Hi, a university search-and-rescue group wants fifty cyborg cockroaches a year from us. Each is a live adult Madagascar hissing cockroach with an electronics backpack that steers it through its antennae, listens for trapped people and radios the sound back. Students fit them out on a plain bench with a microscope and a soldering iron. A backpack outlives its insect, so it has to move to a fresh animal about ten times. Charging mustn't disturb the animal or its wiring.

The insects weigh about 10 g and are 70 mm long and 24 mm wide, with the back 15 to 16 mm above the floor. Along the midline the three thorax plates measure about 14, 6 and 8 mm from the head back. They slide on each other, and the abdomen behind them breathes. The clipped antennae are 0.7 mm thick. An animal carries 5 g for a long run and 15 g at most: keep to 5 g, but the backpack has to take 15 g resting on it. Everything has to pass under a 35 mm gap, with the backpack no wider than the animal. It should stream sound for 1.6 hours on a charge, over 50 m of open ground. Expect the insect to shove it into overhangs with 0.3 N, and fingertips to press with 2 N. One hand switch must end all stimulation, and a mix-up on the bench must never put the battery across the animal.

Aim for 150 dollars of parts and materials per backpack. We have the usual instrument maker's shop: lathes, mills, a laser, printers, benders, a small moulding press and a soldering line. Outside suppliers do castings, rubber, sheet metal, circuit boards and catalogue parts.

## Design

**What a 10 g animal can carry**

The insect does the walking, so there are no motors, reducers or bearings to size. What I control is the load. In its tripod gait three feet share the weight: with 5 g on a 10 g animal that is 0.015 × 9.81 / 3 = 49 mN a foot, and with 15 g it is 82 mN. The other cases are 0.3 N at the highest point of the backpack and 2 N from a fingertip on whatever students touch.

**One plate to stand on**

A mount that bridges two plates would lock a joint that the animal needs, so it stands on one. The first plate is the longest but lies over the head, and a backpack centred there would reach past the nose. The second offers only 6 mm. I take the third: a foot 5.6 mm long and 11 mm wide fits within its 8 mm.

A 23 x 14 mm seat on that foot carries the board and stands free over the neighbouring plates. Its rear pockets clear the abdomen by only about 0.6 mm; how far breathing lifts it is to be measured, and the foot made taller if needed. A 2 N press on the switch acts 9 mm behind the foot and one on the middle of the cell 16 mm, so the 1.2 mm seat sees up to 2 × 16 / (14 × 1.2² / 6) = 9.5 MPa, which is little for printed resin. The underside of the foot is hollowed to an 18 mm radius, and a bed of medical epoxy takes up the difference between animals.

**Getting the backpack off again**

Gluing the board to the insect is lightest, but the board would have to be cut free ten times. Screws mean leaning a driver on a live animal. Magnets need neither. Four 3 x 1 mm discs under the board stand in 3.1 mm pockets in the mount, 0.05 mm clear of four thinner discs, so the board rests on the seat and the pockets locate it.

I count on about 1.1 N a pair, still to be measured. The tip of the microphone board is 12.4 mm above the board's underside. To tip the board over the seat's side edge there takes 2 × 1.1 × (10 + 4) / 12.4 = 2.5 N, against the insect's 0.3 N. Lifting at the tail takes 2 × 1.1 × (6.3 + 20.3) / 32 = 1.8 N, which fingers manage easily.

**A board in the order of its jobs**

The main board is 34 x 18 mm. From the front come the electrode connector and microphone socket, the radio controller, two connectors for the cell, and the cell itself. The programming connector lies along the left edge, and the aerial is to be printed on the board, but isn't in the model yet. The switch's slider is centred 6.7 mm off the midline, just inside the seat's 7 mm, so a press on it doesn't tip the board.

The board is 1.6 mm FR4, the board house's standard thickness. Half of that would save 0.9 g, but the load limit doesn't demand it and the price aim favours the standard.

**A microphone above the clutter**

A microphone lying on the main board would sit low in front of the much taller cell. I stand it on its own small board in an upright socket, with its port facing forward about 8 mm above the deck. The cell reaches only about 5 mm.

That board is 0.3 mm thick, because the socket takes a standard flat-cable plug. At 0.3 N on its tip, 7.9 mm above the socket, the 3.5 mm tongue sees 0.3 × 7.9 / (3.5 × 0.3² / 6) = 45 MPa. FR4 stands several times that.

A fingertip's 2 N there would give about 300 MPa, too much for the bare board, so a printed brace stands behind it. It covers the board's back up to the tip, and a press from the front or from behind ends in its 5 x 2.4 mm foot. The foot is glued to the main board between the radio controller and the programming connector. With the tip 10.8 mm above the deck, the glue sees up to 2 × 10.8 / (2.4 × 5² / 6) = 2.2 MPa, or 2 × 10.8 / (5 × 2.4² / 6) = 4.5 MPa from the side, which is little for epoxy. The microphone board only leans on the brace and can still be unplugged.

**Power for 1.6 hours**

I budget 36 mW while streaming and use 80% of the cell: 1.6 × 36 / 0.8 / 3.7 = 19.5 mAh. A 20 mAh lithium polymer pouch just covers it. Twice the capacity at the same section would be about 19 mm long, and only 13.8 mm of board lies behind the cell connectors.

The cell sits on a thin tab with a fuse, a protector and a thermistor. The tab has one tongue for each pole, and each tongue has its own connector. Pushed by mistake into the electrode connector, it offers one pole only and closes no circuit through the animal. Charging uses pads under the board's edge, live only with the switch off, so the cell stays plugged in.

**Pulses and the wires that carry them**

A pulse in one antenna feels like an obstacle, and the insect turns to the other side. Each output gives 3 V through 220 ohm; into about 10 kilohm of tissue that is 2.9 V and 0.29 mA. The return wire enters the first thorax plate.

The electrodes are soft stainless 316, a 0.127 mm core with 0.035 mm of PFA. Platinum alloy would age better, but three wires for every animal work against the price. An 18 mm length of this wire resists bending with only about 1.3 mN per mm (3EI/L³), so the antenna can still move. All three wires are soldered to a small tab that plugs into the front connector, under a drop of epoxy for strain relief. The tab has 12 ways, far more than three wires need, because at 6.5 mm wide it fits no other connector. They arch over the head shield, clear of the legs, and there are no other cables.

**How fifty a year get made**

- **Plug-in boards:** the three 0.3 mm boards share one panel and are cut out by laser. Their thickness has to hold within 0.03 mm for the connectors.
- **Mount:** printed in resin with the seat up, so supports mark only the underside. A flat drill then sizes the pockets. With ten moves each, fifty backpacks take about 550 pads, so a mould is still to be priced against printing.
- **Microphone brace:** printed in the same resin.
- **Insulation round the cell:** cut from self-adhesive PET film and folded by hand.
- **Electrodes:** cut, stripped and bent.
- **Bought:** connectors, chip, crystals, switch, microphone, magnets, cell and insect.

**From bench to insect**

The boards' parts go through the soldering line, since an iron can't reach the pad under the radio chip. All other soldering and plugging happens on the bench with the switch off. The brace is glued down once the microphone board is in its socket. A waxed mount holds the board's magnets in place while their glue sets. Then the insect is chilled, the mount is bonded on and the backpack is set down. Forceps lead the wire tips 2 mm into the animal, and a bead of cyanoacrylate seals each entry.

To move the backpack, a student opens the front latch, raises the board out of its pockets and draws it aft. The mount, wires and electrode tab stay with the old animal, and the next one gets new ones, ordered as spares on top of the fifty sets.

**Check against the brief**

- **Carried load, 5 g:** met at about 3.9 g (main board 1.8, mount and magnets 0.85, cell 0.55, the rest about 0.7). I had set 12.6 g as the figure for the whole; with a 10.2 g animal it comes to about 14 g, and the thick board is the main cause. Halving it would still leave 13.2 g, so another 0.6 g must come off the mount and the rest, or the figure be raised to 14 g, which the 5 g limit allows.
- **15 g resting on top:** met for the mount, since the middle of the board lies over the seat and 0.15 N is far below the 2 N press. With the backpack the animal would bear 18.9 g, past its 15 g, so the group must say whether it has to walk like that. How the animal walks with it is to be tested.
- **35 mm gap:** met at 29.9 mm in the animal's low stance. An insect that rises more than 5 mm on its legs would touch.
- **No wider than the animal:** met, 18 mm against 24.
- **0.3 N shove and 2 N fingertip:** met for board, seat and magnets, given their estimated pull. A press on the cell puts about 0.7 MPa on the edge of the epoxy, and lifting the backpack off by its tail about 0.8 MPa; the grip on cuticle is to be tested. On the tip of the bare microphone board 2 N would give about 300 MPa; its brace carries such a press to the main board, from the front or from behind, with 2.2 MPa in the glue; a press on the brace's own side puts 4.5 MPa there. The microphone board is still no handle, since a pull upward works against its socket.
- **1.6 hours:** 1.64 on paper, to be tested. The cell would hold 74 mWh in 0.28 cm³, which is high for so small a pouch. If it falls short, a wider cell is needed.
- **50 m and usable sound:** to be tested. Free space loses about 74 dB over 50 m; the aerial sits near the cell and the animal, and needs trimming on the first board.
- **Ten moves:** met for the connector, which is rated for 20 matings. The common wire's loop is short, so the tab mustn't be pulled.
- **Charging without disturbance:** met for the wiring, since the cell and the electrodes stay plugged in. How calmly the animal takes the charger's clip is to be tested.
- **One switch ends stimulation:** met; it cuts the regulator. A watchdog also ends a hung pulse after 0.25 s, once the firmware is proven.
- **Battery never across the animal:** met. The cell tab's split tongues measure 7.25 mm across, and the electrode connector takes only 6.5 mm, so one pole at most goes in. The electrode tab fills that connector. A 2.5 mm tab would do for three wires, but it could enter the microphone socket or the programming connector and meet the 3 V supply; those two take 5.5 mm at most, so the 6.5 mm tab stays out.
- **Steering:** to be tested. One-way pulses corrode steel, so the tips age; if they fail before the animal does, the wire must be platinum alloy. The antenna must also bend a little at the ends of its swing, or the wire takes a set.
- **150 dollars:** not costed; the parts list must be priced before release, spares included. The standard board, shared panel, steel wire, printed aerial and printed mount serve it.



design.py (build123d, millimetres) builds the pieces and their assembly, and ends with product, the parts list, where each made piece names the folder of its shop programs. Its other words: bodies: what moves as one, the first standing still; joins: how the copies of a body hold; joints: a tree, each at 0 in the pose drawn; flexible: thin and springy; rolls: how it runs on the floor; springs: their two ends; cables: drawn only; order: each copy with the way it comes from, and how far; show: about six seconds of the product at work; along: threaded on before the wire is fixed; in_place: wound, tied or threaded where it sits; carries: the load of its use; yearly: how many are made in a year; spec: the ratings, loads, sizes and flows of such a product; tools: tool points with their payload; balances: it walks, flies, swims or balances. Part 1 of 2:

FILE: design.py
"""Acoustic cockroach biobot: a live hissing cockroach with a radio and microphone backpack, steered through its antennae."""

import functools
import math

from build123d import *


# ---- The insect. Its head points to -x and its left side is -y.
# A row is one section of a plate: x at LEAN_Z, half width, heights of rim, crest and underside, forward lean, height of the humps.
LEAN_Z = 5
BACK_FULLNESS, BACK_CROWN = 2.5, 0.65
HUMP_PLACE, HUMP_SPREAD = 0.48, 0.22  # shares of the half width
RIM_BEAD = 0.3
GRANULE_R, GRANULE_H, GRANULE_PLACES = 0.3, 0.1, (0.68, 0.78, 0.86, 0.92, 0.96)
PRONOTUM = [
    (-33.0, 2.6, 8.2, 9.2, 7.8, 0, 0),
    (-32.2, 4.7, 7.5, 10.5, 7.9, 0, 0),
    (-30.5, 7.0, 6.7, 12.1, 8.2, 0, 0.4),
    (-28.0, 9.1, 6.3, 13.9, 7.8, -2, 1.2),
    (-25.0, 10.6, 6.3, 15.3, 6.8, -6, 1.1),
    (-22.8, 11.0, 6.3, 15.8, 6.2, -10, 0.4),
    (-21.7, 10.7, 6.7, 15.7, 6.0, -12, 0),
]
MESONOTUM = [
    (-21.7, 10.1, 5.9, 15.2, 6.0, -12, 0),
    (-18.0, 11.3, 5.5, 15.7, 5.8, 0, 0),
    (-13.5, 12.0, 5.3, 15.6, 5.6, 12, 0),
    (-10.4, 12.0, 5.6, 15.5, 5.5, 19, 0),
    (-9.2, 11.6, 6.0, 15.3, 5.5, 22, 0),
]
METANOTUM = [
    (-9.2, 11.0, 5.4, 14.8, 5.5, 22, 0),
    (-6.0, 11.8, 5.1, 15.0, 5.4, 25, 0),
    (-2.6, 12.1, 5.3, 14.9, 5.3, 29, 0),
    (0.0, 11.8, 5.6, 14.8, 5.2, 32, 0),
    (1.0, 11.4, 6.0, 14.7, 5.2, 33, 0),
]
THORAX = {"front": PRONOTUM, "middle": MESONOTUM, "hind": METANOTUM}
# The abdomen's front, then the rear edge of each of its plates.
TERGITES = [
    (1.0, 10.9, 5.6, 14.6, 4.8, 33, 0),
    (1.8, 10.9, 5.5, 14.4, 4.6, 20, 0),
    (2.6, 11.1, 5.4, 14.3, 4.4, 6, 0),
    (8.3, 11.8, 5.1, 13.9, 2.7, 6, 0),
    (14.0, 11.9, 4.6, 13.2, 1.7, 11, 0),
    (19.2, 12.0, 4.1, 12.4, 1.3, 19, 0),
    (23.6, 11.2, 3.7, 11.3, 1.2, 22, 0),
    (28.3, 10.2, 3.4, 9.6, 1.4, 22, 0),
    (32.5, 7.8, 3.4, 7.6, 2.0, 18, 0),
]
TAIL_PLATE = [(34.8, 5.7, 3.4, 6.1, 2.5, 10, 0), (36.2, 4.0, 3.5, 5.0, 2.8, 4, 0), (37.0, 2.0, 3.6, 4.3, 3.1, 0, 0)]
TERGITE_STEP, BAND_SHARE, BAND_RISE = 0.5, 0.22, 0.15
SPIRACLE_R, SPIRACLE_PLACE, SPIRACLE_ALONG = 0.45, 0.72, 0.45
CERCUS_ROOT, CERCUS_TIP, CERCUS_R = (33.5, 3.8, 4.2), (36.6, 5.5, 4.6), 0.7
JOINT_GAP = 0.03  # between each condyle and its socket

NECK = (-30.3, 0, 6.2)
HEAD_R, HEAD_HALF = 3.1, 4.3
MOUTH, MOUTH_R, FACE_R = (2, 0, -3.8), 0.9, 2.5  # from the neck's axis
EYE, EYE_R = (-1.5, 2.2, 0.1), 1.25
PALP_TIP, PALP_R = (2.4, 2.8, -5), 0.3
SCAPE_R, ANTENNA_R = 0.6, 0.35
NECK_RANGE, ANTENNA_RANGE = (-10, 10), (-5, 30)  # with the electrodes in
ANTENNAE = {
    "left": [(-31.2, -3.9, 5.4), (-32.4, -7.0, 4.9)],
    "right": [(-31.2, 3.9, 5.4), (-30.3, 6.8, 5.3), (-29.8, 9.0, 6.5), (-31.6, 11.1, 9.3), (-31.0, 10.5, 12.8)],
}

# Left legs: hip, trochanter, knee, ankle, toe. Hips and trochanters lie under the body
LEGS = {
    "front": [(-22.6, -1.6, 5.5), (-19.6, -1.8, 2.1), (-23.0, -5.3, 2.7), (-23.1, -9.6, 1.9), (-25.0, -12.8, 0.5)],
    "middle": [(-15.0, -2.4, 5.0), (-10.8, -2.2, 2.3), (-14.8, -8.3, 2.3), (-8.8, -9.9, 1.7), (-7.2, -14.6, 0.5)],
    "hind": [(-6.0, -3.6, 4.7), (0.3, -3.0, 2.5), (-2.6, -12.0, 2.1), (9.6, -13.7, 1.6), (17.4, -13.9, 0.5)],
}
LINKS = ("coxa", "femur", "tibia", "tarsus")
LEG_JOINTS = ("hip", "trochanter", "knee", "ankle")
# Ranges from the crouch. Each hip sweeps as far, and ends its lift where the leg nears the rims of the plates
HIP_SWEEP, HIP_LIFT, KNEE_PUSHING = 50, {"front": 25, "middle": 20, "hind": 12}, 15
LEG_RANGES = {leg: ((lift - HIP_SWEEP, lift), (-20, 45), (-25, 60), (-25, 25)) for leg, lift in HIP_LIFT.items()}
SIDES = {"left": 1, "right": -1}
LEG_GIRTH = {"front": 0.8, "middle": 0.9, "hind": 1.1}
CONDYLE_R = {"coxa": 1.1, "femur": 0.9, "tibia": 0.85, "tarsus": 0.5}
# Along each link: share of its length, half width, half thickness.
LINK_ROWS = {
    "coxa": [(0, 0.5, 0.5), (0.25, 1.1, 0.9), (0.5, 1.4, 1.2), (0.75, 1.1, 1.0), (1, 0.5, 0.5)],
    "femur": [(0, 0.4, 0.4), (0.25, 0.8, 0.65), (0.5, 1.35, 0.85), (0.75, 1.25, 0.8), (1, 0.55, 0.5)],
    "tibia": [(0, 0.5, 0.5), (0.25, 0.72, 0.62), (0.5, 0.85, 0.66), (0.75, 0.8, 0.62), (1, 0.42, 0.4)],
}
FOLD_HOLLOW = (0.58, 1.55, 3.5)  # where the next link folds in: radii at both ends, length
SPINE_R, SPINE_TIP_R, SPINE_LENGTH, SPINE_ANGLE, SPINE_PITCH = 0.22, 0.04, 2, 40, 1.5
SPINE_SHARE = 0.72  # of the tibia's length
TARSOMERES = (0, 0.36, 0.52, 0.66, 0.78, 1)
TARSUS_R = (0.34, 0.52)
TOE_R, CLAW_TIP, CLAW_R = 0.5, (0.7, 0.9, 0), 0.25

# ---- The backpack, in the main board's frame: x from its front edge, z from its underside.
BOARD_L, BOARD_W, BOARD_T, BOARD_CORNER = 34, 18, 1.6, 1
BOARD_HEIGHT, BOARD_PITCH = 17, 2
BOARD = Pos(0, 0, BOARD_HEIGHT) * Rot(0, BOARD_PITCH, 0) * Pos(-BOARD_L / 2, 0, 0)
DECK = BOARD * Pos(0, 0, BOARD_T)

# Flat-cable standard (Hirose FH19SC): 0.5 pitch, plug 0.3 thick within 0.03 and (ways + 1) pitches wide within 0.05.
# The three plugs share one panel: a close-tolerance core of 0.25 with copper and plating, gauged over the fingers and cut out by laser
FFC_PITCH, PLUG_T, PLUG_PLAY = 0.5, 0.3, 0.06
FFC_DEPTH, FFC_H, FFC_FLOOR, FFC_SIDE, FFC_INSERT, FFC_TAIL = 2.6, 0.9, 0.25, 0.75, 2, 0.4
FFC_LEAD_IN = 0.3
LATCH_T = FFC_H - FFC_FLOOR - PLUG_T
LATCH_PIVOT = (1.25, 0, FFC_H - LATCH_T / 2)
LATCH_EAR, LATCH_PIN_D, LATCH_PLAY, LATCH_SLOT, LATCH_OPEN = 0.4, 0.2, 0.04, 0.22, 90
CONTACT_T, CONTACT_NOSE, POINT_R, PINCH = 0.15, 0.9, 0.11, 0.07
POINT_SPAN = PLUG_T + 2 * (POINT_R - PINCH)
SOLDER_LEG, SOLDER_LEG_X = (0.7, 0.1, 0.45), 0.5
SHORT_WAYS, LONG_WAYS = 4, 10
FRONT_WAYS = 12  # the electrode tab is too wide for any other connector, and the cell tab's two tongues are too wide for this one
CELL_MOUTH_X, PLUS_Y, POLE_PITCH = 20.2, -0.3, 4.9
# Lying connectors: ways, middle of the mouth, turn. Each pole of the cell has its own
CONNECTORS = {
    "electrode": (FRONT_WAYS, (0.3, 3.9), 0),
    "plus": (SHORT_WAYS, (CELL_MOUTH_X, PLUS_Y), 180),
    "minus": (SHORT_WAYS, (CELL_MOUTH_X, PLUS_Y + POLE_PITCH), 180),
    "debug": (LONG_WAYS, (8.9, -7.8), 90),
}
SHORT = [name for name, (ways, _, _) in CONNECTORS.items() if ways == SHORT_WAYS]
SOCKET_WAYS, SOCKET_AT = 6, (1.6, -2.9)
SOCKET_DEPTH, SOCKET_H, SOCKET_FOOT, SOCKET_FLOOR = 1.6, 2.9, 3.1, 0.3
ROUTER_R = 0.5  # inside corners of the boards

CHIP_AT, CHIP_W, CHIP_H = (8.45, 2), 6, 0.9  # QFN-40
CHIP_PINS, CHIP_PITCH, CHIP_PIN = 10, 0.5, (0.25, 0.3, 0.25)  # along each side
CRYSTAL_AT, CRYSTAL = (13.6, -0.9), (1.6, 2, 0.5)
WATCH_CRYSTAL_AT, WATCH_CRYSTAL = (13.4, 6), (1.5, 3.2, 0.7)
CRYSTAL_LID = 0.15
MOULDED_EDGE, DIMPLE_R, DIMPLE_INSET = 0.1, 0.25, 0.7
SWITCH_AT, SWITCH = (20.1, -6.7), (5.4, 2.5, 1.8)
SLIDER, SLIDER_SUNK, SWITCH_TRAVEL = (0.9, 0.8, 0.7), 0.5, 1.5

MIC_BOARD_W, MIC_BOARD_H = 5.2, 10.5
MIC_TONGUE = SOCKET_H - SOCKET_FLOOR
MIC, MIC_AT, MIC_BASE = (2.24, 3.76, 1.1), (-0.5, 6.5), 0.25
MIC_CORNER, MIC_EDGE, MIC_PORT_D, MIC_PORT_Y = 0.35, 0.2, 0.5, 1
BRACE_W, BRACE_FOOT, BRACE_T, BRACE_GAP = 2.4, 5, 0.8, 0.1  # the gap is to the upright socket

TAB_L = 6.3
RELIEF_L, RELIEF_W, RELIEF_T = 2.4, 2.3, 0.5  # epoxy over the wires' solder joints
# The cell tab has a tongue for each pole, so it closes no circuit in any other socket. The minus tongue locates it;
# the plus tongue is narrower, and takes up the scatter between the two connectors
CELL_TAB_L, CELL_TAB_W, CELL_TAB_TONGUE, PLUS_TONGUE_W = 13.3, 8.5, 2.3, 2.2
CELL_TAB_Y = POLE_PITCH + ((SHORT_WAYS + 1) * FFC_PITCH - CELL_TAB_W) / 2
PROTECTION_X, PROTECTION_ROOM = 8.3, (4.6, 6.8, 0.7)  # where the fuse, protector and thermistor lie on the cell tab
SHIM_X, SHIM_L, SHIM_W, SHIM_T = 3, 10, 8, 0.2
# Cell size 301012: 3 x 10 x 12 over its ears and its sealed terrace, whose end lies under the tape
CELL_L, CELL_W, CELL_T, CELL_EDGE = 9.4, 10, 3, 0.7
CELL_X, CELL_Y, CELL_LIFT, CELL_TILT = 4.4, 1, 0.3, 7  # its front edge along, across and above the cell tab
SEAL_T, SEAL_EAR, TERRACE_L, TERRACE_Z, TERRACE_GAP = 0.2, 0.4, 2, 0.2, 0.1
LEAD_L, LEAD_W, LEAD_T, LEAD_Y = 0.9, 1.2, 0.1, 2
LEAD_RISE, LEAD_BEND_R, LEAD_TOE = 0.35, 0.25, 1.55  # 3.8 of lead lie between seal and solder
SEAL_TAPE_H, SEAL_TAPE_W, SEAL_TAPE_OVER = 2.5, 9, 0.2
WEDGE_FROM, WEDGE_TO, WEDGE_W, WEDGE_Y = 0.7, 8.4, 7.4, 0.5  # glue under the cell
WRAP_T, WRAP_R, WRAP_FROM, WRAP_TO = 0.1, 0.2, -0.45, 3.8
TAPE_LAP, TAPE_FLAP, TAPE_ANGLE, TAPE_WING = 3.4, 3.1, 58, 1.5
WRAP_HEM, WRAP_CHEEK = 0.3, (-1.9, 0.5)

# Four magnets under the board stand in the pad's pockets, just clear of four thin ones, so the board lies on the pad's whole top
MAGNET_D, MAGNET_T, PAD_MAGNET_T, MAGNET_EDGE, MAGNET_GAP = 3, 1, 0.5, 0.1, 0.05
MAGNET_X, MAGNET_Y = (8.3, 22.3), 3
MAGNET_PLACES = [(x, side * MAGNET_Y) for x in MAGNET_X for side in SIDES.values()]
POCKET_D, POCKET_LEAD_IN, POCKET_WALL = 3.1, 0.3, 0.8
POCKET_DEPTH = MAGNET_T + MAGNET_GAP + PAD_MAGNET_T
PAD_X, PAD_L, PAD_W, PAD_T, PAD_CORNER, PAD_FLOOR = 2, 23, 14, 1.2, 1.5, 0.65
FOOT_L, FOOT_W, FOOT_DEPTH = 5.6, 11, 4  # within the third thorax plate
VAULT_DEPTH, VAULT_R = 2.2, 18  # the foot's hollow

WIRE_D = 0.2
WIRE_PITCH, WIRE_LAP, WIRE_LEAD, WIRE_DEPTH, WIRE_HOLE = 0.55, 1.7, 0.6, 2, 0.24
WIRE_Y = 2  # from the middle of the tab toward the insect's midline
WIRE_BARE = 3  # at the tip: the implanted length and all that lies in the glue bead
BEAD_D, BEAD_H, BEAD_SUNK = 0.85, 0.6, 0.3
WIRE_STRAIGHT = WIRE_DEPTH + BEAD_H
THORAX_ENTRY = (-20.0, -2.3)
# The corners of each wire's arch, from the tab to the insect.
ARCHES = {
    "right": [(-24.3, 1.7, 21.0), (-27.5, 3.6, 20.3), (-30.2, 6.6, 17.5)],
    "common": [(-23.9, 1.5, 19.1), (-22.6, 0, 18.5), (-21.2, -0.5, 18.2)],
    "left": [(-23.5, -2.2, 18.7), (-27.0, -6.3, 16.8), (-30.3, -10.2, 12.6)],
}
ARCH_LANDING = {"right": 2, "common": 2.8, "left": 1.3}


def plug_width(ways):
    return (ways + 1) * FFC_PITCH


def pin_places(ways):
    return [(k - (ways - 1) / 2) * FFC_PITCH for k in range(ways)]


def connector_place(name):
    _, mouth, turn = CONNECTORS[name]
    return DECK * Pos(*mouth) * Rot(0, 0, turn)


def plug_place(name):
    """A tab pushed home: its x runs from its tip out of the mouth."""
    return connector_place(name) * Pos(FFC_INSERT, 0, FFC_FLOOR) * Rot(0, 0, 180)


def point(place, *xyz):
    return (place * Pos(*xyz)).position


def way(place, *xyz):
    return point(place, *xyz) - place.position


SOCKET = DECK * Pos(*SOCKET_AT)
SOCKET_LATCH = SOCKET * Pos(FFC_H, 0, SOCKET_FLOOR) * Rot(0, -90, 0)
MIC_BOARD = SOCKET * Plane((FFC_H + PLUG_T, 0, SOCKET_FLOOR), x_dir=(0, -1, 0), z_dir=(-1, 0, 0)).location
CELL_SEAT = plug_place("plus") * Pos(CELL_X, CELL_Y, PLUG_T)
CELL_POSE = Pos(0, 0, CELL_LIFT) * Rot(0, -CELL_TILT, 0)
CELL = CELL_SEAT * CELL_POSE
SEAL_TAPE = CELL * Pos(-TERRACE_GAP - SEAL_T, 0, TERRACE_Z + TERRACE_L + SEAL_TAPE_OVER - SEAL_TAPE_H) * Rot(0, -90, 0)
ON_FLOOR = (Align.CENTER, Align.CENTER, Align.MIN)
FROM_FRONT = (Align.MIN, Align.CENTER, Align.MIN)


# ---- Paths of antennae and wires
def bends(corners, tail=0):
    """At each corner the widest arc that leaves a straight on both sides, and the tail straight at the end: its start, its end, radius, angle."""
    corners, arcs = [Vector(c) for c in corners], []
    for a, b, c in zip(corners, corners[1:], corners[2:]):
        angle = (b - a).get_angle(c - b)
        slope = math.tan(math.radians(angle / 2))
        reach = min((b - a).length, (c - b).length) / 2 - WIRE_D
        if c is corners[-1]:
            reach = min(reach, (c - b).length - tail)
        radius = math.floor(10 * reach / slope) / 10
        arcs.append((b - (b - a).normalized() * radius * slope, b + (c - b).normalized() * radius * slope, radius, angle))
    return arcs


def strand(corners, radius, tail=0):
    corners = [Vector(c) for c in corners]
    with BuildPart() as rod:
        with BuildLine():
            last = corners[0]
            for start, end, _, _ in bends(corners, tail):
                Line(last, start)
                TangentArc(start, end, tangent=start - last)
                last = end
            Line(last, corners[-1])
        with BuildSketch(Plane(corners[0], z_dir=corners[1] - corners[0])):
            Circle(radius)
        sweep()
    return rod.part


def spike(root, tip, root_r, tip_r):
    along = Vector(tip) - Vector(root)
    return Solid.make_cone(root_r, tip_r, along.length, Plane(root, z_dir=along))


def flipped(p, side):
    return Vector(p[0], p[1] * side, p[2])


def entry(name):
    """Where a wire enters the insect; z points out."""
    if name == "common":
        return Plane((*THORAX_ENTRY, PRONOTUM[-1][3] - BEAD_SUNK))
    before, tip = map(Vector, ANTENNAE[name][-2:])
    return Plane(tip, z_dir=tip - before)


def wire_corners(name):
    y, door = WIRE_Y + (list(ARCHES).index(name) - 1) * WIRE_PITCH, entry(name)
    on_tab = [point(plug_place("electrode"), x, y, -WIRE_D / 2) for x in (TAB_L - WIRE_LAP, TAB_L + WIRE_LEAD)]
    return [*on_tab, *map(Vector, ARCHES[name]), door.origin + door.z_dir * ARCH_LANDING[name], door.origin - door.z_dir * WIRE_DEPTH]


# ---- The insect's trunk
def back_height(row, share):
    _, _, rim, crest, _, _, hump = row
    dome = (crest - rim - RIM_BEAD) * max(1 - abs(share) ** BACK_FULLNESS, 0) ** BACK_CROWN
    return rim + RIM_BEAD + dome + hump * math.exp(-(((abs(share) - HUMP_PLACE) / HUMP_SPREAD) ** 2))


def plate_section(row):
    """Vaulted back, a bead along each rim, and the underside."""
    x, half, rim, _, under, lean, _ = row
    cos, sin = math.cos(math.radians(lean)), math.sin(math.radians(lean))
    shares = [math.sin(math.radians(a)) for a in range(-90, 91, 10)]
    back = [((half - RIM_BEAD) * s, (back_height(row, s) - LEAN_Z) / cos) for s in shares]
    belly = [((half - RIM_BEAD) * s, (under + (rim - RIM_BEAD - under) * abs(s) ** 3 - LEAN_Z) / cos) for s in (k / 4 for k in range(-4, 5))]
    with BuildSketch(Plane((x, 0, LEAN_Z), x_dir=(0, 1, 0), z_dir=(cos, 0, sin))) as outline:
        with BuildLine():
            for points in (back, belly):
                add(Edge.make_spline([Vector(p) for p in points], parameters=list(range(len(points)))))
            for end, side in ((0, -1), (-1, 1)):
                ThreePointArc(back[end], (side * half, (rim - LEAN_Z) / cos), belly[end])
        make_face()
    return outline.sketch.face()


def even(rows, count=12):
    """Rows at even steps, on curves through the given ones that never overshoot."""
    steps = [math.hypot(b[0] - a[0], b[1] - a[1]) for a, b in zip(rows, rows[1:])]
    rates = [[(v - u) / h for u, v in zip(a, b)] for a, b, h in zip(rows, rows[1:], steps)]
    slopes = [rates[0], *([2 * p * q / (p + q) if p * q > 0 else 0 for p, q in zip(a, b)] for a, b in zip(rates, rates[1:])), rates[-1]]
    for i in range(count):
        s, k = i * sum(steps) / (count - 1), 0
        while k < len(steps) - 1 and s > steps[k]:
            s, k = s - steps[k], k + 1
        t, h = s / steps[k], steps[k]
        yield [(1 + 2 * t) * (1 - t) ** 2 * a + t * (1 - t) ** 2 * h * p + t * t * (3 - 2 * t) * b + t * t * (t - 1) * h * q
               for a, b, p, q in zip(rows[k], rows[k + 1], slopes[k], slopes[k + 1])]


def between(front, rear, share, sunk):
    x, half, rim, crest, under, lean, hump = (a + (b - a) * share for a, b in zip(front, rear))
    return x, half - sunk, rim + sunk / 2, crest - sunk, under + sunk / 2, lean, hump


def back_point(row, share):
    z = back_height(row, share)
    return Vector(row[0] - (z - LEAN_Z) * math.tan(math.radians(row[5])), share * (row[1] - RIM_BEAD), z)


def granule_places(rows):
    """Staggered over both flanks of a plate."""
    for k, (row, behind) in enumerate(zip(rows[2:], rows[3:])):
        for share in GRANULE_PLACES[2 * k % 3::3]:
            for side in SIDES.values():
                skin = back_point(row, side * share)
                out = (back_point(behind, side * share) - skin).cross(back_point(row, side * share + 0.01) - skin).normalized()
                yield Plane(skin - out * (GRANULE_R - GRANULE_H), x_dir=-out, z_dir=out.cross(Vector(1, 0, 0)))


@functools.cache
def make_thorax_segment(leg):
    rows = list(even(THORAX[leg]))
    with BuildPart() as segment:
        loft([plate_section(row) for row in rows])
        with Locations(*granule_places(rows)):
            Sphere(GRANULE_R)
        with Locations(*[flipped(LEGS[leg][0], side) for side in SIDES.values()]):
            Sphere(CONDYLE_R["coxa"] * LEG_GIRTH[leg] + JOINT_GAP, mode=Mode.SUBTRACT)
    return segment.part


def make_head_shield():
    with BuildPart() as shield:
        add(make_thorax_segment("front"))
        with Locations(NECK):
            add(skull(JOINT_GAP), mode=Mode.SUBTRACT)
        # Puncture for the common electrode, and the scraped spot under its glue
        with Locations(entry("common")):
            Cylinder(WIRE_HOLE / 2, 2 * (WIRE_DEPTH + JOINT_GAP), mode=Mode.SUBTRACT)
            Cylinder(BEAD_D / 2 + JOINT_GAP, WIRE_DEPTH, align=ON_FLOOR, mode=Mode.SUBTRACT)
    return shield.part


@functools.cache
def make_abdomen():
    """Shingled plates: each comes out from under the one before and ends in a smooth raised band."""
    with BuildPart() as abdomen:
        for front, rear in zip(TERGITES, TERGITES[1:]):
            plate = ((0, TERGITE_STEP), ((1 - BAND_SHARE) / 2, 1.5 * BAND_RISE), (1 - BAND_SHARE, BAND_RISE))
            band = ((1 - BAND_SHARE, 0), (1 - BAND_SHARE / 2, -BAND_RISE / 3), (1, BAND_RISE / 2))
            for stations in (plate, band):
                loft([plate_section(between(front, rear, *station)) for station in stations])
        loft([plate_section(row) for row in even([between(TERGITES[-1], TERGITES[-1], 0, TERGITE_STEP), *TAIL_PLATE], 7)])
        for side in SIDES.values():
            add(spike(flipped(CERCUS_ROOT, side), flipped(CERCUS_TIP, side), CERCUS_R, 2 * SPINE_TIP_R))
            for front, rear in zip(TERGITES[2:], TERGITES[3:]):
                with Locations(back_point(between(front, rear, SPIRACLE_ALONG, BAND_RISE), side * SPIRACLE_PLACE)):
                    Sphere(SPIRACLE_R, mode=Mode.SUBTRACT)
    return abdomen.part


def skull(more):
    with BuildPart() as capsule:
        with BuildSketch():
            Ellipse(HEAD_R + more, HEAD_HALF + more)
            split(bisect_by=Plane.YZ)
        revolve(axis=Axis.Y)
    return capsule.part


def make_head():
    with BuildPart() as head:
        add(skull(0))
        add(spike((0, 0, 0), MOUTH, FACE_R, 0.8 * MOUTH_R))
        with Locations(MOUTH):
            Sphere(MOUTH_R)
        for name, side in SIDES.items():
            add(spike(MOUTH, flipped(PALP_TIP, side), PALP_R, PALP_R / 2))
            with Locations(flipped(EYE, side)):
                Sphere(EYE_R)
            with Locations(Vector(ANTENNAE[name][0]) - Vector(NECK)):
                Sphere(SCAPE_R + JOINT_GAP, mode=Mode.SUBTRACT)
    return head.part


def make_antenna(name):
    """A clipped antenna, open at its tip for the electrode."""
    with BuildPart() as antenna:
        add(strand(ANTENNAE[name], ANTENNA_R))
        with Locations(ANTENNAE[name][0]):
            Sphere(SCAPE_R)
        with Locations(entry(name)):
            Cylinder(WIRE_HOLE / 2, 2 * (WIRE_DEPTH + JOINT_GAP), mode=Mode.SUBTRACT)
    return antenna.part


# ---- The legs. A link runs along its x from the condyle at its origin; left and right share their links.
def link_length(leg, link):
    k = LINKS.index(link)
    return math.dist(*LEGS[leg][k:k + 2])


def link_plane(leg, link, side):
    joints, k = [flipped(p, side) for p in LEGS[leg]], LINKS.index(link)
    runs = [b - a for a, b in zip(joints, joints[1:])]
    normals = [runs[0].cross(runs[1]), runs[1].cross(runs[2]), runs[1].cross(runs[2]), runs[3].cross(Vector(0, 0, 1)).cross(runs[3])]
    return Plane(joints[k], x_dir=runs[k], z_dir=normals[k])


def leg_axes(leg, side):
    """Hip: along the coxa. Trochanter and knee: square to their two links, positive opens. Ankle: level, positive lifts the toe."""
    coxa, femur, _, tarsus = (link_plane(leg, link, side) for link in LINKS)
    return [coxa.x_dir * -side, -coxa.z_dir, -femur.z_dir, -tarsus.y_dir]


def condyle_r(leg, link):
    return CONDYLE_R[link] * (1 if link == "tarsus" else LEG_GIRTH[leg])


def make_link(leg, link):
    """Coxa, femur or tibia: a condyle, a flattened shank, and the socket for the next link."""
    length, girth, k = link_length(leg, link), LEG_GIRTH[leg], LINKS.index(link)
    with BuildPart() as limb:
        for share, wide, thick in LINK_ROWS[link]:
            with BuildSketch(Plane.YZ.offset(share * length)):
                Ellipse(wide * girth, thick * girth)
        loft()
        Sphere(condyle_r(leg, link), rotation=(0, 0, 180))
        if link == "tibia":
            reach, rise = (SPINE_LENGTH * girth * f(math.radians(SPINE_ANGLE)) for f in (math.cos, math.sin))
            for row in range(int(SPINE_SHARE * length / SPINE_PITCH)):
                x = length - reach - row * SPINE_PITCH * min(girth, 1)
                for turn in range(60 * (row % 2), 360, 120):
                    add(spike((x, 0, 0), point(Rot(turn, 0, 0), x + reach, -rise, 0), SPINE_R, SPINE_TIP_R))
        else:
            bend = link_plane(leg, link, 1).x_dir.get_angle(link_plane(leg, LINKS[k + 1], 1).x_dir) - LEG_RANGES[leg][k + 1][0]
            near, far, run = (size * girth for size in FOLD_HOLLOW)
            add(spike((length, 0, 0), point(Pos(length, 0, 0) * Rot(0, 0, bend), run, 0, 0), near, far), mode=Mode.SUBTRACT)
        with Locations((length, 0, 0)):
            Sphere(condyle_r(leg, LINKS[k + 1]) + JOINT_GAP, mode=Mode.SUBTRACT)
    return limb.part


def make_tarsus(leg):
    """Five flaring joints, the pad and two claws."""
    length = link_length(leg, "tarsus")
    with BuildPart() as tarsus:
        with BuildSketch():
            steps = [p for a, b in zip(TARSOMERES, TARSOMERES[1:]) for p in ((a * length, TARSUS_R[0]), (b * length, TARSUS_R[b < 1]))]
            Polygon((length, 0), *steps[::-1], (0, 0), align=None)
        revolve(axis=Axis.X)
        Sphere(condyle_r(leg, "tarsus"), rotation=(0, 0, 180))
        with Locations((length, 0, 0)):
            Sphere(TOE_R)
        for side in SIDES.values():
            add(spike((length, 0, 0), flipped(CLAW_TIP, side) + Vector(length, 0, 0), CLAW_R, 2 * SPINE_TIP_R))
    return tarsus.part


# ---- The boards
def make_main_board():
    with BuildPart() as board:
        with BuildSketch():
            RectangleRounded(BOARD_L, BOARD_W, BOARD_CORNER, align=(Align.MIN, Align.CENTER))
        extrude(amount=BOARD_T)
    return board.part


def make_microphone_board():
    with BuildPart() as board:
        with BuildSketch() as outline:
            Rectangle(plug_width(SOCKET_WAYS), MIC_TONGUE, align=(Align.CENTER, Align.MIN))
            with Locations((0, MIC_TONGUE)):
                Rectangle(MIC_BOARD_W, MIC_BOARD_H - MIC_TONGUE, align=(Align.CENTER, Align.MIN))
            fillet(outline.vertices().group_by(Axis.Y)[1].sort_by(Axis.X)[1:3], ROUTER_R)
        extrude(amount=PLUG_T)
    return board.part


def make_electrode_tab():
    with BuildPart() as tab:
        with BuildSketch():
            Rectangle(TAB_L, plug_width(FRONT_WAYS), align=(Align.MIN, Align.CENTER))
        extrude(amount=PLUG_T)
    return tab.part


def make_cell_tab():
    with BuildPart() as tab:
        with BuildSketch() as outline:
            for y, width in ((0, PLUS_TONGUE_W), (POLE_PITCH, plug_width(SHORT_WAYS))):
                with Locations((0, y)):
                    Rectangle(CELL_TAB_TONGUE, width, align=(Align.MIN, Align.CENTER))
            with Locations((CELL_TAB_TONGUE, CELL_TAB_Y)):
                Rectangle(CELL_TAB_L - CELL_TAB_TONGUE, CELL_TAB_W, align=(Align.MIN, Align.CENTER))
            fillet(outline.vertices().group_by(Axis.X)[1] + outline.vertices().group_by(Axis.X)[2], ROUTER_R)
        extrude(amount=PLUG_T)
    return tab.part


# ---- Connectors. The origin is the foot of the mouth, and the plug goes in along +x.
def make_contact():
    """A spring fork whose two points pinch the plug; the upper prong hooks into the latch."""
    roof, hook = FFC_FLOOR + PLUG_T + LATCH_PLAY, LATCH_PIVOT[0] + LATCH_T / 2
    with BuildPart() as contact:
        with BuildSketch(Plane.XZ):
            Polygon((CONTACT_NOSE, FFC_FLOOR - CONTACT_T), (FFC_INSERT, FFC_FLOOR - CONTACT_T), (FFC_INSERT, 0), (FFC_DEPTH + FFC_TAIL, 0),
                    (FFC_DEPTH + FFC_TAIL, CONTACT_T), (FFC_DEPTH, CONTACT_T), (FFC_DEPTH, FFC_H - CONTACT_T), (hook, FFC_H - CONTACT_T), (hook, FFC_H),
                    (hook - LATCH_T, FFC_H), (hook - LATCH_T, roof), (FFC_INSERT, roof), (FFC_INSERT, FFC_FLOOR), (CONTACT_NOSE, FFC_FLOOR), align=None)
            with Locations((LATCH_PIVOT[0], FFC_FLOOR + PLUG_T / 2)), GridLocations(0, POINT_SPAN, 1, 2):
                Circle(POINT_R)
        extrude(amount=CONTACT_T / 2, both=True)
    return contact.part


def latch_room(ways):
    """The window that a latch lies in, with the notches for its ears and the seats of its pins."""
    slot = plug_width(ways) + PLUG_PLAY
    with BuildPart() as room:
        with Locations((0, 0, FFC_H - LATCH_T)):
            Box(LATCH_PIVOT[0] + LATCH_T / 2 + LATCH_PLAY, slot, LATCH_T, align=FROM_FRONT)
            Box(LATCH_EAR + LATCH_PLAY, slot + 2 * FFC_SIDE, LATCH_T, align=FROM_FRONT)
        with Locations(LATCH_PIVOT):
            Cylinder((LATCH_PIN_D + LATCH_PLAY) / 2, slot + 2 * LATCH_EAR, rotation=(90, 0, 0))
    return room.part


def make_latch(ways):
    with BuildPart() as latch:
        with Locations((0, 0, FFC_H - LATCH_T)):
            Box(LATCH_PIVOT[0], plug_width(ways), LATCH_T, align=FROM_FRONT)
            Box(LATCH_EAR, plug_width(ways) + 2 * LATCH_EAR, LATCH_T, align=FROM_FRONT)
        chamfer(latch.edges().filter_by(Axis.Y).group_by(Axis.X)[0], LATCH_T / 4)
        with Locations(LATCH_PIVOT):
            Cylinder(LATCH_T / 2, plug_width(ways), rotation=(90, 0, 0))
            Cylinder(LATCH_PIN_D / 2, plug_width(ways) + 2 * LATCH_EAR, rotation=(90, 0, 0))
            with GridLocations(0, FFC_PITCH, 1, ways):
                Box(2 * LATCH_T, LATCH_SLOT, 2 * LATCH_T, mode=Mode.SUBTRACT)
    return latch.part


def make_connector(ways):
    slot, contact, room = plug_width(ways) + PLUG_PLAY, make_contact(), latch_room(ways)
    with BuildPart() as housing:
        Box(FFC_DEPTH, plug_width(ways) + 2 * FFC_SIDE, FFC_H, align=FROM_FRONT)
        with Locations((SOLDER_LEG_X, 0)), GridLocations(0, plug_width(ways) + 2 * FFC_SIDE + SOLDER_LEG[1], 1, 2):
            Box(*SOLDER_LEG, align=ON_FLOOR)
        with BuildSketch(Plane.XY.offset(FFC_FLOOR)):
            Rectangle(FFC_INSERT, slot, align=(Align.MIN, Align.CENTER))
            Polygon((0, -slot / 2 - FFC_LEAD_IN), (FFC_LEAD_IN, -slot / 2), (FFC_LEAD_IN, slot / 2), (0, slot / 2 + FFC_LEAD_IN), align=None)
        extrude(amount=PLUG_T + LATCH_PLAY, mode=Mode.SUBTRACT)
        add(room, mode=Mode.SUBTRACT)
        with GridLocations(0, FFC_PITCH, 1, ways):
            add(contact, mode=Mode.SUBTRACT)
    return housing.part


def make_socket_contact():
    """An upright spring fork with its tail to the front."""
    with BuildPart() as contact:
        with BuildSketch(Plane.XZ):
            with Locations((-FFC_TAIL, 0)):
                Rectangle(FFC_TAIL + FFC_H + PLUG_T + CONTACT_T, CONTACT_T, align=Align.MIN)
            with Locations((FFC_H + PLUG_T / 2, SOCKET_FLOOR + LATCH_PIVOT[0])), GridLocations(PLUG_T + CONTACT_T, 0, 2, 1):
                Rectangle(CONTACT_T, SOCKET_FLOOR + LATCH_PIVOT[0], align=(Align.CENTER, Align.MAX))
            with Locations((FFC_H + PLUG_T / 2, SOCKET_FLOOR + LATCH_PIVOT[0])), GridLocations(POINT_SPAN, 0, 2, 1):
                Circle(POINT_R)
        extrude(amount=CONTACT_T / 2, both=True)
    return contact.part


def make_socket():
    """The upright socket: the plug comes from above, the latch lies in the front wall, and a low foot steadies it."""
    slot, width = plug_width(SOCKET_WAYS) + PLUG_PLAY, plug_width(SOCKET_WAYS) + 2 * FFC_SIDE
    contact, room = make_socket_contact(), latch_room(SOCKET_WAYS)
    with BuildPart() as housing:
        Box(SOCKET_DEPTH, width, SOCKET_H, align=FROM_FRONT)
        Box(SOCKET_FOOT, width, FFC_H, align=FROM_FRONT)
        with Locations((SOLDER_LEG_X, 0)), GridLocations(0, width + SOLDER_LEG[1], 1, 2):
            Box(*SOLDER_LEG, align=ON_FLOOR)
        with BuildSketch(Plane.YZ.offset(FFC_H - LATCH_PLAY)):
            Polygon((0, SOCKET_FLOOR), (slot / 2, SOCKET_FLOOR), (slot / 2, SOCKET_H - ROUTER_R), (slot / 2 + ROUTER_R, SOCKET_H), (0, SOCKET_H), align=None)
            mirror(about=Plane.YZ)
        extrude(amount=PLUG_T + LATCH_PLAY, dir=(1, 0, 0), mode=Mode.SUBTRACT)
        with Locations(SOCKET.inverse() * SOCKET_LATCH):
            add(room, mode=Mode.SUBTRACT)
        with GridLocations(0, FFC_PITCH, 1, SOCKET_WAYS):
            add(contact, mode=Mode.SUBTRACT)
    return housing.part


# ---- The larger parts on the boards
def make_radio_chip():
    with BuildPart() as chip:
        Box(CHIP_W, CHIP_W, CHIP_H, align=ON_FLOOR)
        chamfer(chip.edges().group_by(Axis.Z)[-1], MOULDED_EDGE / 2)
        with Locations((DIMPLE_INSET - CHIP_W / 2, CHIP_W / 2 - DIMPLE_INSET, CHIP_H)):  # dimple at pin 1
            Hole(DIMPLE_R, MOULDED_EDGE / 2)
        with Locations(Rot(0, 0, 0), Rot(0, 0, 90)), GridLocations(CHIP_PITCH, CHIP_W, CHIP_PINS, 2):
            Box(*CHIP_PIN, align=ON_FLOOR)
    return chip.part


def make_crystal(size):
    with BuildPart() as crystal:
        with BuildSketch():
            RectangleRounded(*size[:2], CRYSTAL_LID)
        extrude(amount=size[2] - CRYSTAL_LID)
        with BuildSketch():
            RectangleRounded(size[0] - 2 * CRYSTAL_LID, size[1] - 2 * CRYSTAL_LID, CRYSTAL_LID)
        extrude(amount=size[2])
    return crystal.part


def make_switch():
    with BuildPart() as case:
        Box(*SWITCH, align=ON_FLOOR)
        chamfer(case.edges().group_by(Axis.Z)[-1], MOULDED_EDGE)
        with Locations((0, 0, SWITCH[2] - SLIDER_SUNK)):
            Box(SLIDER[0] + SWITCH_TRAVEL, SLIDER[1] + PLUG_PLAY, SLIDER_SUNK, align=ON_FLOOR, mode=Mode.SUBTRACT)
    return case.part


def make_slider():
    with BuildPart() as slider:
        Box(*SLIDER, align=ON_FLOOR)
        chamfer(slider.edges().group_by(Axis.Z)[-1], MOULDED_EDGE)
    return slider.part


def make_microphone():
    with BuildPart() as microphone:
        Box(*MIC[:2], MIC_BASE, align=ON_FLOOR)
        with BuildSketch():
            RectangleRounded(MIC[0] - MIC_BASE, MIC[1] - MIC_BASE, MIC_CORNER)
        extrude(amount=MIC[2])
        fillet(microphone.edges().group_by(Axis.Z)[-1], MIC_EDGE)
        with Locations((0, MIC_PORT_Y, MIC[2])):
            Hole(MIC_PORT_D / 2, MIC[2] - MIC_BASE)
    return microphone.part


def make_microphone_brace():
    """A gusset in the upright socket's frame: it covers the microphone board's back to the tip and stands on the main board behind the socket."""
    back, heel = FFC_H + PLUG_T, SOCKET_FOOT + BRACE_GAP
    low, top = SOCKET_H + BRACE_GAP, SOCKET_FLOOR + MIC_BOARD_H
    with BuildPart() as brace:
        with BuildSketch(Plane.XZ):
            Polygon((back, low), (heel, low), (heel, 0), (heel + BRACE_FOOT, 0), (heel + BRACE_FOOT, BRACE_T), (back + BRACE_T, top), (back, top), align=None)
        extrude(amount=BRACE_W / 2, both=True)
        with Locations((back, 0, low)):
            Box(BRACE_T, MIC_BOARD_W, top - low, align=FROM_FRONT)
    return brace.part


# ---- The cell. The origin is the middle of its lower front edge.
def make_cell():
    with BuildPart() as cell:
        Box(CELL_L, CELL_W - SEAL_T, CELL_T, align=FROM_FRONT)
        fillet(cell.edges(), CELL_EDGE)
        # The pouch's side seals and the sealed terrace that the leads leave, all folded up
        with Locations(*[(0, side * (CELL_W - SEAL_T) / 2, SEAL_EAR) for side in SIDES.values()]):
            Box(CELL_L + SEAL_EAR, SEAL_T, CELL_T - 2 * SEAL_EAR, align=FROM_FRONT)
        with Locations((-TERRACE_GAP - SEAL_T, 0, TERRACE_Z)):
            Box(SEAL_T + TERRACE_GAP + CELL_EDGE, CELL_W - 2 * CELL_EDGE, SEAL_T, align=FROM_FRONT)
            Box(SEAL_T, CELL_W - 2 * CELL_EDGE, TERRACE_L, align=FROM_FRONT)
    return cell.part


def make_cell_lead():
    """A nickel strip that leaves the top of the terrace, turns over the seal tape, and runs down to its foot on the tab."""
    def edge(x, z):
        spot = point(CELL_POSE, x - TERRACE_GAP - SEAL_T / 2, 0, z + TERRACE_Z + TERRACE_L)
        return Vector(spot.X, spot.Z)

    with BuildPart() as lead:
        with BuildSketch(Plane.XZ):
            with BuildLine():
                for side in (LEAD_T / 2, -LEAD_T / 2):
                    root, rise, fall = (edge(x, z) for x, z in ((side, 0), (side, LEAD_RISE), (-2 * LEAD_BEND_R - side, LEAD_RISE)))
                    foot_z = LEAD_T / 2 + side
                    heel = Vector(fall.X + (fall.Y - foot_z) * math.tan(math.radians(CELL_TILT)), foot_z)
                    Polyline((-LEAD_TOE, foot_z), heel, fall)
                    TangentArc(fall, rise, tangent=fall - heel)
                    Line(rise, root)
                Line((-LEAD_TOE, 0), (-LEAD_TOE, LEAD_T))
                Line(edge(-LEAD_T / 2, 0), edge(LEAD_T / 2, 0))
            make_face()
        extrude(amount=LEAD_W / 2, both=True)
    return lead.part


def make_seal_tape():
    """Film on the terrace, which stands past its cut foil edge and keeps leads and solder off the pouch"""
    with BuildPart() as tape:
        with BuildSketch():
            Rectangle(SEAL_TAPE_H, SEAL_TAPE_W, align=(Align.MIN, Align.CENTER))
        extrude(amount=WRAP_T)
    return tape.part


def make_cell_glue():
    """The bed that carries the pouch clear of the tab's parts and leads its heat to the thermistor."""
    slope = math.tan(math.radians(CELL_TILT))
    with BuildPart() as wedge:
        with BuildSketch(Plane.XZ.offset(-WEDGE_Y)):
            Polygon((WEDGE_FROM, 0), (WEDGE_TO, 0), *[(x, CELL_LIFT + x * slope) for x in (WEDGE_TO, WEDGE_FROM)], align=None)
        extrude(amount=WEDGE_W / 2, both=True)
        with Locations((PROTECTION_X - CELL_X, WEDGE_Y)):
            Box(*PROTECTION_ROOM, align=FROM_FRONT, mode=Mode.SUBTRACT)
    return wedge.part


def make_cell_shim():
    """Film under the cell tab, which passes a thumb's push on the cell to the main board"""
    with BuildPart() as shim:
        with BuildSketch():
            Rectangle(SHIM_L, SHIM_W, align=(Align.MIN, Align.CENTER))
        extrude(amount=SHIM_T)
    return shim.part


WRAP_HALF, WRAP_FOLD_Z = CELL_W / 2 - WRAP_R, CELL_T - WRAP_R
WRAP_SIDE = [(WRAP_FROM, WRAP_FOLD_Z), WRAP_CHEEK, (WRAP_CHEEK[0], WRAP_HEM), (WRAP_TO, WRAP_HEM), (WRAP_TO, WRAP_FOLD_Z)]
TAPE_HALF = CELL_W / 2 + WRAP_T
TAPE_FRONT = [(0, -TAPE_HALF), (0, TAPE_HALF), (-TAPE_FLAP, TAPE_HALF + TAPE_WING), (-TAPE_FLAP, -TAPE_HALF)]


def make_cell_wrap():
    """Tape round the terminal end: a top, and two sides that reach forward beside the leads."""
    with BuildPart() as wrap:
        with BuildSketch(Plane.XZ.offset(CELL_W / 2)):
            Polygon(*WRAP_SIDE, align=None)
        extrude(amount=WRAP_T)
        revolve(wrap.faces().sort_by(Axis.Z)[-1], Axis((0, -WRAP_HALF, WRAP_FOLD_Z), (-1, 0, 0)), 90)
        mirror(about=Plane.XZ)
        with Locations((WRAP_FROM, 0, CELL_T)):
            Box(WRAP_TO - WRAP_FROM, 2 * WRAP_HALF, WRAP_T, align=FROM_FRONT)
    return wrap.part


def make_terminal_tape():
    """A second strip on the wrap, which slopes down over the leads."""
    with BuildPart() as tape:
        Box(TAPE_LAP, 2 * TAPE_HALF, WRAP_T, align=FROM_FRONT)
        revolve(tape.faces().sort_by(Axis.X)[0], Axis((0, 0, -WRAP_R), (0, -1, 0)), TAPE_ANGLE)
        with BuildSketch(Plane(Pos(0, 0, -WRAP_R) * Rot(0, -TAPE_ANGLE, 0) * Pos(0, 0, WRAP_R))):
            Polygon(*TAPE_FRONT, align=None)
        extrude(amount=WRAP_T)
    return tape.part


# ---- Mount and electrodes
def foot_outline():
    with BuildSketch() as outline:
        with Locations((MAGNET_X[0], 0)):
            RectangleRounded(FOOT_L, FOOT_W, PAD_CORNER)
    return outline.sketch


def vault():
    return Solid.make_cylinder(VAULT_R, BOARD_L, Plane((0, 0, -VAULT_DEPTH - VAULT_R), x_dir=(0, 0, -1), z_dir=(1, 0, 0)))


def make_mount_pad():
    """A seat under the switch and the rear latches, on a hollow foot that is glued to one plate; its ends stand free over the plates that slide"""
    foot = foot_outline()
    with BuildPart() as pad:
        with BuildSketch():
            with Locations((PAD_X, 0)):
                RectangleRounded(PAD_L, PAD_W, PAD_CORNER, align=(Align.MIN, Align.CENTER))
        extrude(amount=-PAD_T)
        extrude(foot, amount=-FOOT_DEPTH)
        add(vault(), mode=Mode.SUBTRACT)
        with Locations(*[(x, y, -POCKET_DEPTH - PAD_FLOOR) for x, y in MAGNET_PLACES[2:]]):
            Cylinder(POCKET_D / 2 + POCKET_WALL, POCKET_DEPTH, align=ON_FLOOR)
        with Locations(*MAGNET_PLACES):
            Hole(POCKET_D / 2, POCKET_DEPTH)
        chamfer([wire.edge() for wire in pad.faces().sort_by(Axis.Z)[-1].inner_wires()], POCKET_LEAD_IN)
    return pad.part


def make_pad_glue():
    """The bed between the pad's foot and the third thorax plate, which differs from insect to insect"""
    back, foot = make_thorax_segment("hind").moved(BOARD.inverse()), foot_outline()
    with BuildPart() as bed:
        extrude(foot, amount=-FOOT_DEPTH)
        add(vault(), mode=Mode.INTERSECT)
        add(back, mode=Mode.SUBTRACT)
    return bed.part


def make_magnet(thickness):
    with BuildPart() as magnet:
        Cylinder(MAGNET_D / 2, thickness, align=ON_FLOOR)
        chamfer(magnet.edges().filter_by(GeomType.CIRCLE), MAGNET_EDGE)
    return magnet.part


def make_electrode(name):
    with BuildPart() as wire:
        add(strand(wire_corners(name), WIRE_D / 2, WIRE_STRAIGHT))
    return wire.part


def make_wire_glue():
    """Strain relief: it covers the solder and grips the three wires up to the tab's edge."""
    with BuildPart() as relief:
        Box(RELIEF_L, RELIEF_W, RELIEF_T, align=(Align.MAX, Align.CENTER, Align.MAX))
        fillet(relief.edges().filter_by(Axis.Z), RELIEF_T / 2)
        fillet(relief.edges().group_by(Axis.Z)[0], WIRE_D)
        with GridLocations(0, WIRE_PITCH, 1, len(ARCHES)):
            Box(WIRE_LAP, WIRE_D, WIRE_D, align=(Align.MAX, Align.CENTER, Align.MAX), mode=Mode.SUBTRACT)
    return relief.part


def make_glue_bead():
    """It seals the entry and grips the wire's bare steel."""
    with BuildPart() as bead:
        Cylinder(BEAD_D / 2, BEAD_H, align=ON_FLOOR)
        fillet(bead.edges().sort_by(Axis.Z)[-1], BEAD_H / 2)
        Hole(WIRE_D / 2)
    return bead.part


def pair(leg, link):
    """The left and the right copy of a link."""
    piece = make_tarsus(leg) if link == "tarsus" else make_link(leg, link)
    return [link_plane(leg, link, side).location * piece for side in SIDES.values()]

if __name__ == "__main__":
    magnet, pad_magnet, bead, lead = make_magnet(MAGNET_T), make_magnet(PAD_MAGNET_T), make_glue_bead(), make_cell_lead()
    connector, latch, contact, socket_contact = make_connector(SHORT_WAYS), make_latch(SHORT_WAYS), make_contact(), make_socket_contact()
    assembly = Compound(children=[
        Location() * make_abdomen(),  # Abdomen-1
        Location() * make_thorax_segment("hind"),  # Metathorax-1
        Location() * make_thorax_segment("middle"),  # Mesothorax-1
        Location() * make_head_shield(),  # Prothorax-1
        Pos(NECK) * make_head(),  # Head-1
        Location() * make_antenna("left"),  # Left antenna-1
        Location() * make_antenna("right"),  # Right antenna-1
        *pair("front", "coxa"),  # Front coxa
        *pair("front", "femur"),  # Front femur
        *pair("front", "tibia"),  # Front tibia
        *pair("front", "tarsus"),  # Front tarsus
        *pair("middle", "coxa"),  # Middle coxa
        *pair("middle", "femur"),  # Middle femur
        *pair("middle", "tibia"),  # Middle tibia
        *pair("middle", "tarsus"),  # Middle tarsus
        *pair("hind", "coxa"),  # Hind coxa
        *pair("hind", "femur"),  # Hind femur
        *pair("hind", "tibia"),  # Hind tibia
        *pair("hind", "tarsus"),  # Hind tarsus
        BOARD * make_pad_glue(),  # Pad glue-1
        BOARD * make_mount_pad(),  # Mount pad-1
        *[BOARD * Pos(x, y, -POCKET_DEPTH) * pad_magnet for x, y in MAGNET_PLACES],  # Pad magnet
        *[BOARD * Pos(x, y, -MAGNET_T) * magnet for x, y in MAGNET_PLACES],  # Magnet
        BOARD * make_main_board(),  # Main board-1
        DECK * Pos(*CHIP_AT) * make_radio_chip(),  # Radio chip-1
        DECK * Pos(*CRYSTAL_AT) * make_crystal(CRYSTAL),  # Radio crystal-1
        DECK * Pos(*WATCH_CRYSTAL_AT) * make_crystal(WATCH_CRYSTAL),  # Sleep crystal-1
        DECK * Pos(*SWITCH_AT) * make_switch(),  # Switch-1
        DECK * Pos(*SWITCH_AT) * Pos(-SWITCH_TRAVEL / 2, 0, SWITCH[2] - SLIDER_SUNK) * make_slider(),  # Switch slider-1
        *[connector_place(name) * connector for name in SHORT],  # Short connector
        *[connector_place(name) * latch for name in SHORT],  # Short latch
        *[connector_place(name) * Pos(0, y) * contact for name in SHORT for y in pin_places(SHORT_WAYS)],  # Short contact
        connector_place("debug") * make_connector(LONG_WAYS),  # Long connector-1
        connector_place("debug") * make_latch(LONG_WAYS),  # Long latch-1
        *[connector_place("debug") * Pos(0, y) * contact for y in pin_places(LONG_WAYS)],  # Long contact
        connector_place("electrode") * make_connector(FRONT_WAYS),  # Front connector-1
        connector_place("electrode") * make_latch(FRONT_WAYS),  # Front latch-1
        *[connector_place("electrode") * Pos(0, y) * contact for y in pin_places(FRONT_WAYS)],  # Front contact
        SOCKET * make_socket(),  # Upright socket-1
        SOCKET_LATCH * make_latch(SOCKET_WAYS),  # Socket latch-1
        *[SOCKET * Pos(0, y) * socket_contact for y in pin_places(SOCKET_WAYS)],  # Socket contact
        MIC_BOARD * make_microphone_board(),  # Microphone board-1
        MIC_BOARD * Pos(*MIC_AT, PLUG_T) * make_microphone(),  # Microphone-1
        SOCKET * make_microphone_brace(),  # Microphone brace-1
        plug_place("plus") * make_cell_tab(),  # Cell tab-1
        plug_place("plus") * Pos(SHIM_X, CELL_TAB_Y, -SHIM_T) * make_cell_shim(),  # Cell shim-1
        CELL * make_cell(),  # Cell-1
        *[CELL_SEAT * Pos(0, side * LEAD_Y) * lead for side in SIDES.values()],  # Cell lead
        SEAL_TAPE * make_seal_tape(),  # Seal tape-1
        CELL_SEAT * make_cell_glue(),  # Cell glue-1
        CELL * make_cell_wrap(),  # Cell wrap-1
        CELL * Pos(WRAP_FROM, 0, CELL_T + WRAP_T) * make_terminal_tape(),  # Terminal tape-1
        plug_place("electrode") * make_electrode_tab(),  # Electrode tab-1
        Location() * make_electrode("right"),  # Right electrode-1
        Location() * make_electrode("common"),  # Common electrode-1
        Location() * make_electrode("left"),  # Left electrode-1
        plug_place("electrode") * Pos(TAB_L, WIRE_Y) * make_wire_glue(),  # Wire glue-1
        *[entry(name).location * bead for name in ARCHES],  # Glue bead
    ])

INSECT = "live Madagascar hissing cockroach, adult, from a breeder"
BLACK, CREAM, LATCH_BROWN = "#0d0a0b paint", "#e2d8c0 plastic", "#a5705f plastic"
SHORT_FFC, LONG_FFC = "flat-cable connector FH19SC-4S-0.5SH, 0.5 A", "flat-cable connector FH19SC-10S-0.5SH, 0.5 A"
FRONT_FFC = "flat-cable connector, FH19SC series, 12 ways, 0.5 A"
UPRIGHT_FFC = "upright flat-cable connector, 6 ways, 0.5 pitch, 0.5 A"
SLIDE_SWITCH, POUCH_CELL = "low slide switch on the CAS-120 land, 6 V 100 mA", "lithium polymer pouch cell 301012, 3.7 V 20 mAh"
LINK_GRAMS = {"front": (0.01, 0.009, 0.005, 0.003), "middle": (0.015, 0.015, 0.009, 0.004), "hind": (0.03, 0.03, 0.024, 0.005)}

SEGMENTS = {"front": "Prothorax-1", "middle": "Mesothorax-1", "hind": "Metathorax-1"}
insect = ["Abdomen-1", *SEGMENTS.values()]
bodies, joints = {"trunk": list(insect)}, []


def living_joint(name, on, moves, copies, at, axis, travel):
    # There are no motors. Muscles move and hold each joint and membranes end its travel; holds_by names the two links that they span
    bodies[moves] = [copies[1]]
    insect.append(copies[1])
    joints.append({"name": name, "type": "hinge", "on": on, "moves": moves, "at": list(at), "axis": list(axis), "range": list(travel), "holds_by": list(copies)})


for leg in LEGS:
    for number, (hand, side) in enumerate(SIDES.items(), 1):
        chain = [("trunk", SEGMENTS[leg]), *[(f"{hand} {leg} {link}", f"{leg.title()} {link}-{number}") for link in LINKS]]
        for joint, parent, child, at, axis, travel in zip(LEG_JOINTS, chain, chain[1:], LEGS[leg], leg_axes(leg, side), LEG_RANGES[leg]):
            living_joint(f"{hand} {leg} {joint}", parent[0], child[0], (parent[1], child[1]), flipped(at, side), axis, travel)
            joints[-1]["lifted"] = True
            if (leg, joint) == ("hind", "trochanter"):  # the knee opens with the push, which keeps the foot clear of the abdomen
                joints[-1]["after"] = {f"{hand} hind knee": KNEE_PUSHING}
living_joint("neck", "trunk", "head", ("Prothorax-1", "Head-1"), NECK, (0, 1, 0), NECK_RANGE)
for hand, side in SIDES.items():
    # A wired antenna swings about the line from its root to the tab, so that the arch keeps its span.
    swing = (wire_corners(hand)[1] - Vector(ANTENNAE[hand][0])).normalized() * side
    living_joint(f"{hand} antenna", "head", f"{hand} antenna", ("Head-1", f"{hand.title()} antenna-1"), ANTENNAE[hand][0], -swing, ANTENNA_RANGE)
    bodies[f"{hand} antenna"].append(f"Glue bead-{list(ARCHES).index(hand) + 1}")

LATCHES = {
    **{name: (f"Short connector-{k}", f"Short latch-{k}", connector_place(name)) for k, name in enumerate(SHORT, 1)},
    "debug": ("Long connector-1", "Long latch-1", connector_place("debug")),
    "electrode": ("Front connector-1", "Front latch-1", connector_place("electrode")),
    "microphone": ("Upright socket-1", "Socket latch-1", SOCKET_LATCH),
}
for name, (housing, flap, place) in LATCHES.items():
    bodies[f"{name} latch"] = [flap]
    joints.append({"name": f"{name} latch", "type": "hinge", "on": "trunk", "moves": f"{name} latch", "at": list(point(place, *LATCH_PIVOT)),
                   "axis": list(way(place, 0, 1, 0)), "range": [0, LATCH_OPEN], "holds_by": [housing, flap]})
bodies["slider"] = ["Switch slider-1"]
joints.append({"name": "power", "type": "slide", "on": "trunk", "moves": "slider", "at": list(point(DECK, *SWITCH_AT, SWITCH[2])),
               "axis": list(way(DECK, 1, 0, 0)), "range": [0, SWITCH_TRAVEL], "holds_by": ["Switch-1", "Switch slider-1"]})

# Alternating tripod gait: hip, trochanter, knee and ankle with the foot lifted, set ahead, under the body, and pushed back.
STRIDE = {
    "front": ((9, 5, 11, 15), (1, 11, 28, 8), (0, -2, -6, 1), (3, -5, -23, 2)),
    "middle": ((5, 4, 8, 14), (-6, -10, -4, 4), (2, 2, 1, 0), (9, 15, 11, -2)),
    "hind": ((1, 1, 3, 12), (-5, -15, -12, 5), (0, 1, 0, 1), (5, 15, 14, -1)),
}
STRIDE_LENGTH, STRIDE_SECONDS, INNER_STEP = 10, 1.1, 0.3


def stride(count, pulsed=None):
    """One cycle of both tripods. A pulsed antenna twitches, and the legs of the other side step short, as in a turn away from it."""
    for phase in range(4):
        move = {"roll": (count + (phase + 1) / 4) * STRIDE_LENGTH, "neck": 0 if pulsed else NECK_RANGE[0]}
        for n, hand in enumerate(SIDES):
            move[f"{hand} antenna"] = ANTENNA_RANGE[1] if hand == pulsed and phase % 2 == 0 else 0
            share = 1 if pulsed in (None, hand) else INNER_STEP
            for k, leg in enumerate(LEGS):
                move |= {f"{hand} {leg} {joint}": angle * share for joint, angle in zip(LEG_JOINTS, STRIDE[leg][(phase + 2 * (k + n)) % 4])}
        yield {"move": move, "seconds": STRIDE_SECONDS / 4, "steady": True}


ON_BOARD = [
    ["Radio chip-1"], ["Radio crystal-1"], ["Sleep crystal-1"], ["Switch-1", "Switch slider-1"],
    *[[f"Short connector-{k + 1}", f"Short latch-{k + 1}", *[f"Short contact-{SHORT_WAYS * k + n + 1}" for n in range(SHORT_WAYS)]] for k in range(len(SHORT))],
    ["Long connector-1", "Long latch-1", *[f"Long contact-{n + 1}" for n in range(LONG_WAYS)]],
    ["Front connector-1", "Front latch-1", *[f"Front contact-{n + 1}" for n in range(FRONT_WAYS)]],
    ["Upright socket-1", "Socket latch-1", *[f"Socket contact-{n + 1}" for n in range(SOCKET_WAYS)]],
]
IMPLANTS = {"Right electrode-1": "Right antenna-1", "Common electrode-1": "Prothorax-1", "Left electrode-1": "Left antenna-1"}
MAGNETS, PAD_MAGNETS = ([f"{name}-{k + 1}" for k in range(len(MAGNET_PLACES))] for name in ("Magnet", "Pad magnet"))
PAYLOAD_KG, INSECT_PUSH, FINGER_PUSH = 0.015, 0.3, 2
UP, AFT = way(BOARD, 0, 0, 1), way(BOARD, 1, 0, 0)

product = {
    "name": "Acoustic cockroach biobot",
    "yearly": 50,
    "pieces": {
        "Main board": {"folder": "main_board", "material": "FR4", "finish": "#15803f plastic"},
        "Microphone board": {"folder": "microphone_board", "material": "FR4", "finish": "#b4b08e plastic"},
        "Electrode tab": {"folder": "electrode_tab", "material": "FR4", "finish": "#5e4331 plastic"},
        "Cell tab": {"folder": "cell_tab", "material": "FR4", "finish": "#5e4331 plastic"},
        **{f"{name.title()} electrode": {"folder": f"{name}_electrode", "material": "stainless steel 316", "finish": "stainless steel", "flexible": True} for name in ARCHES},
        "Cell wrap": {"folder": "cell_wrap", "material": "PET", "finish": "#e4e6ea plastic"},
        "Terminal tape": {"folder": "terminal_tape", "material": "PET", "finish": "#e4e6ea plastic"},
        "Cell shim": {"folder": "cell_shim", "material": "PET", "finish": "clear"},
        "Seal tape": {"folder": "seal_tape", "material": "PET", "finish": "#e4e6ea plastic"},
        "Mount pad": {"folder": "mount_pad", "material": "resin", "finish": "black plastic"},
        "Microphone brace": {"folder": "microphone_brace", "material": "resin", "finish": "black plastic"},
        "Abdomen": {"bought": INSECT, "material": "chitin", "finish": "#47170c paint", "grams": 5.4},
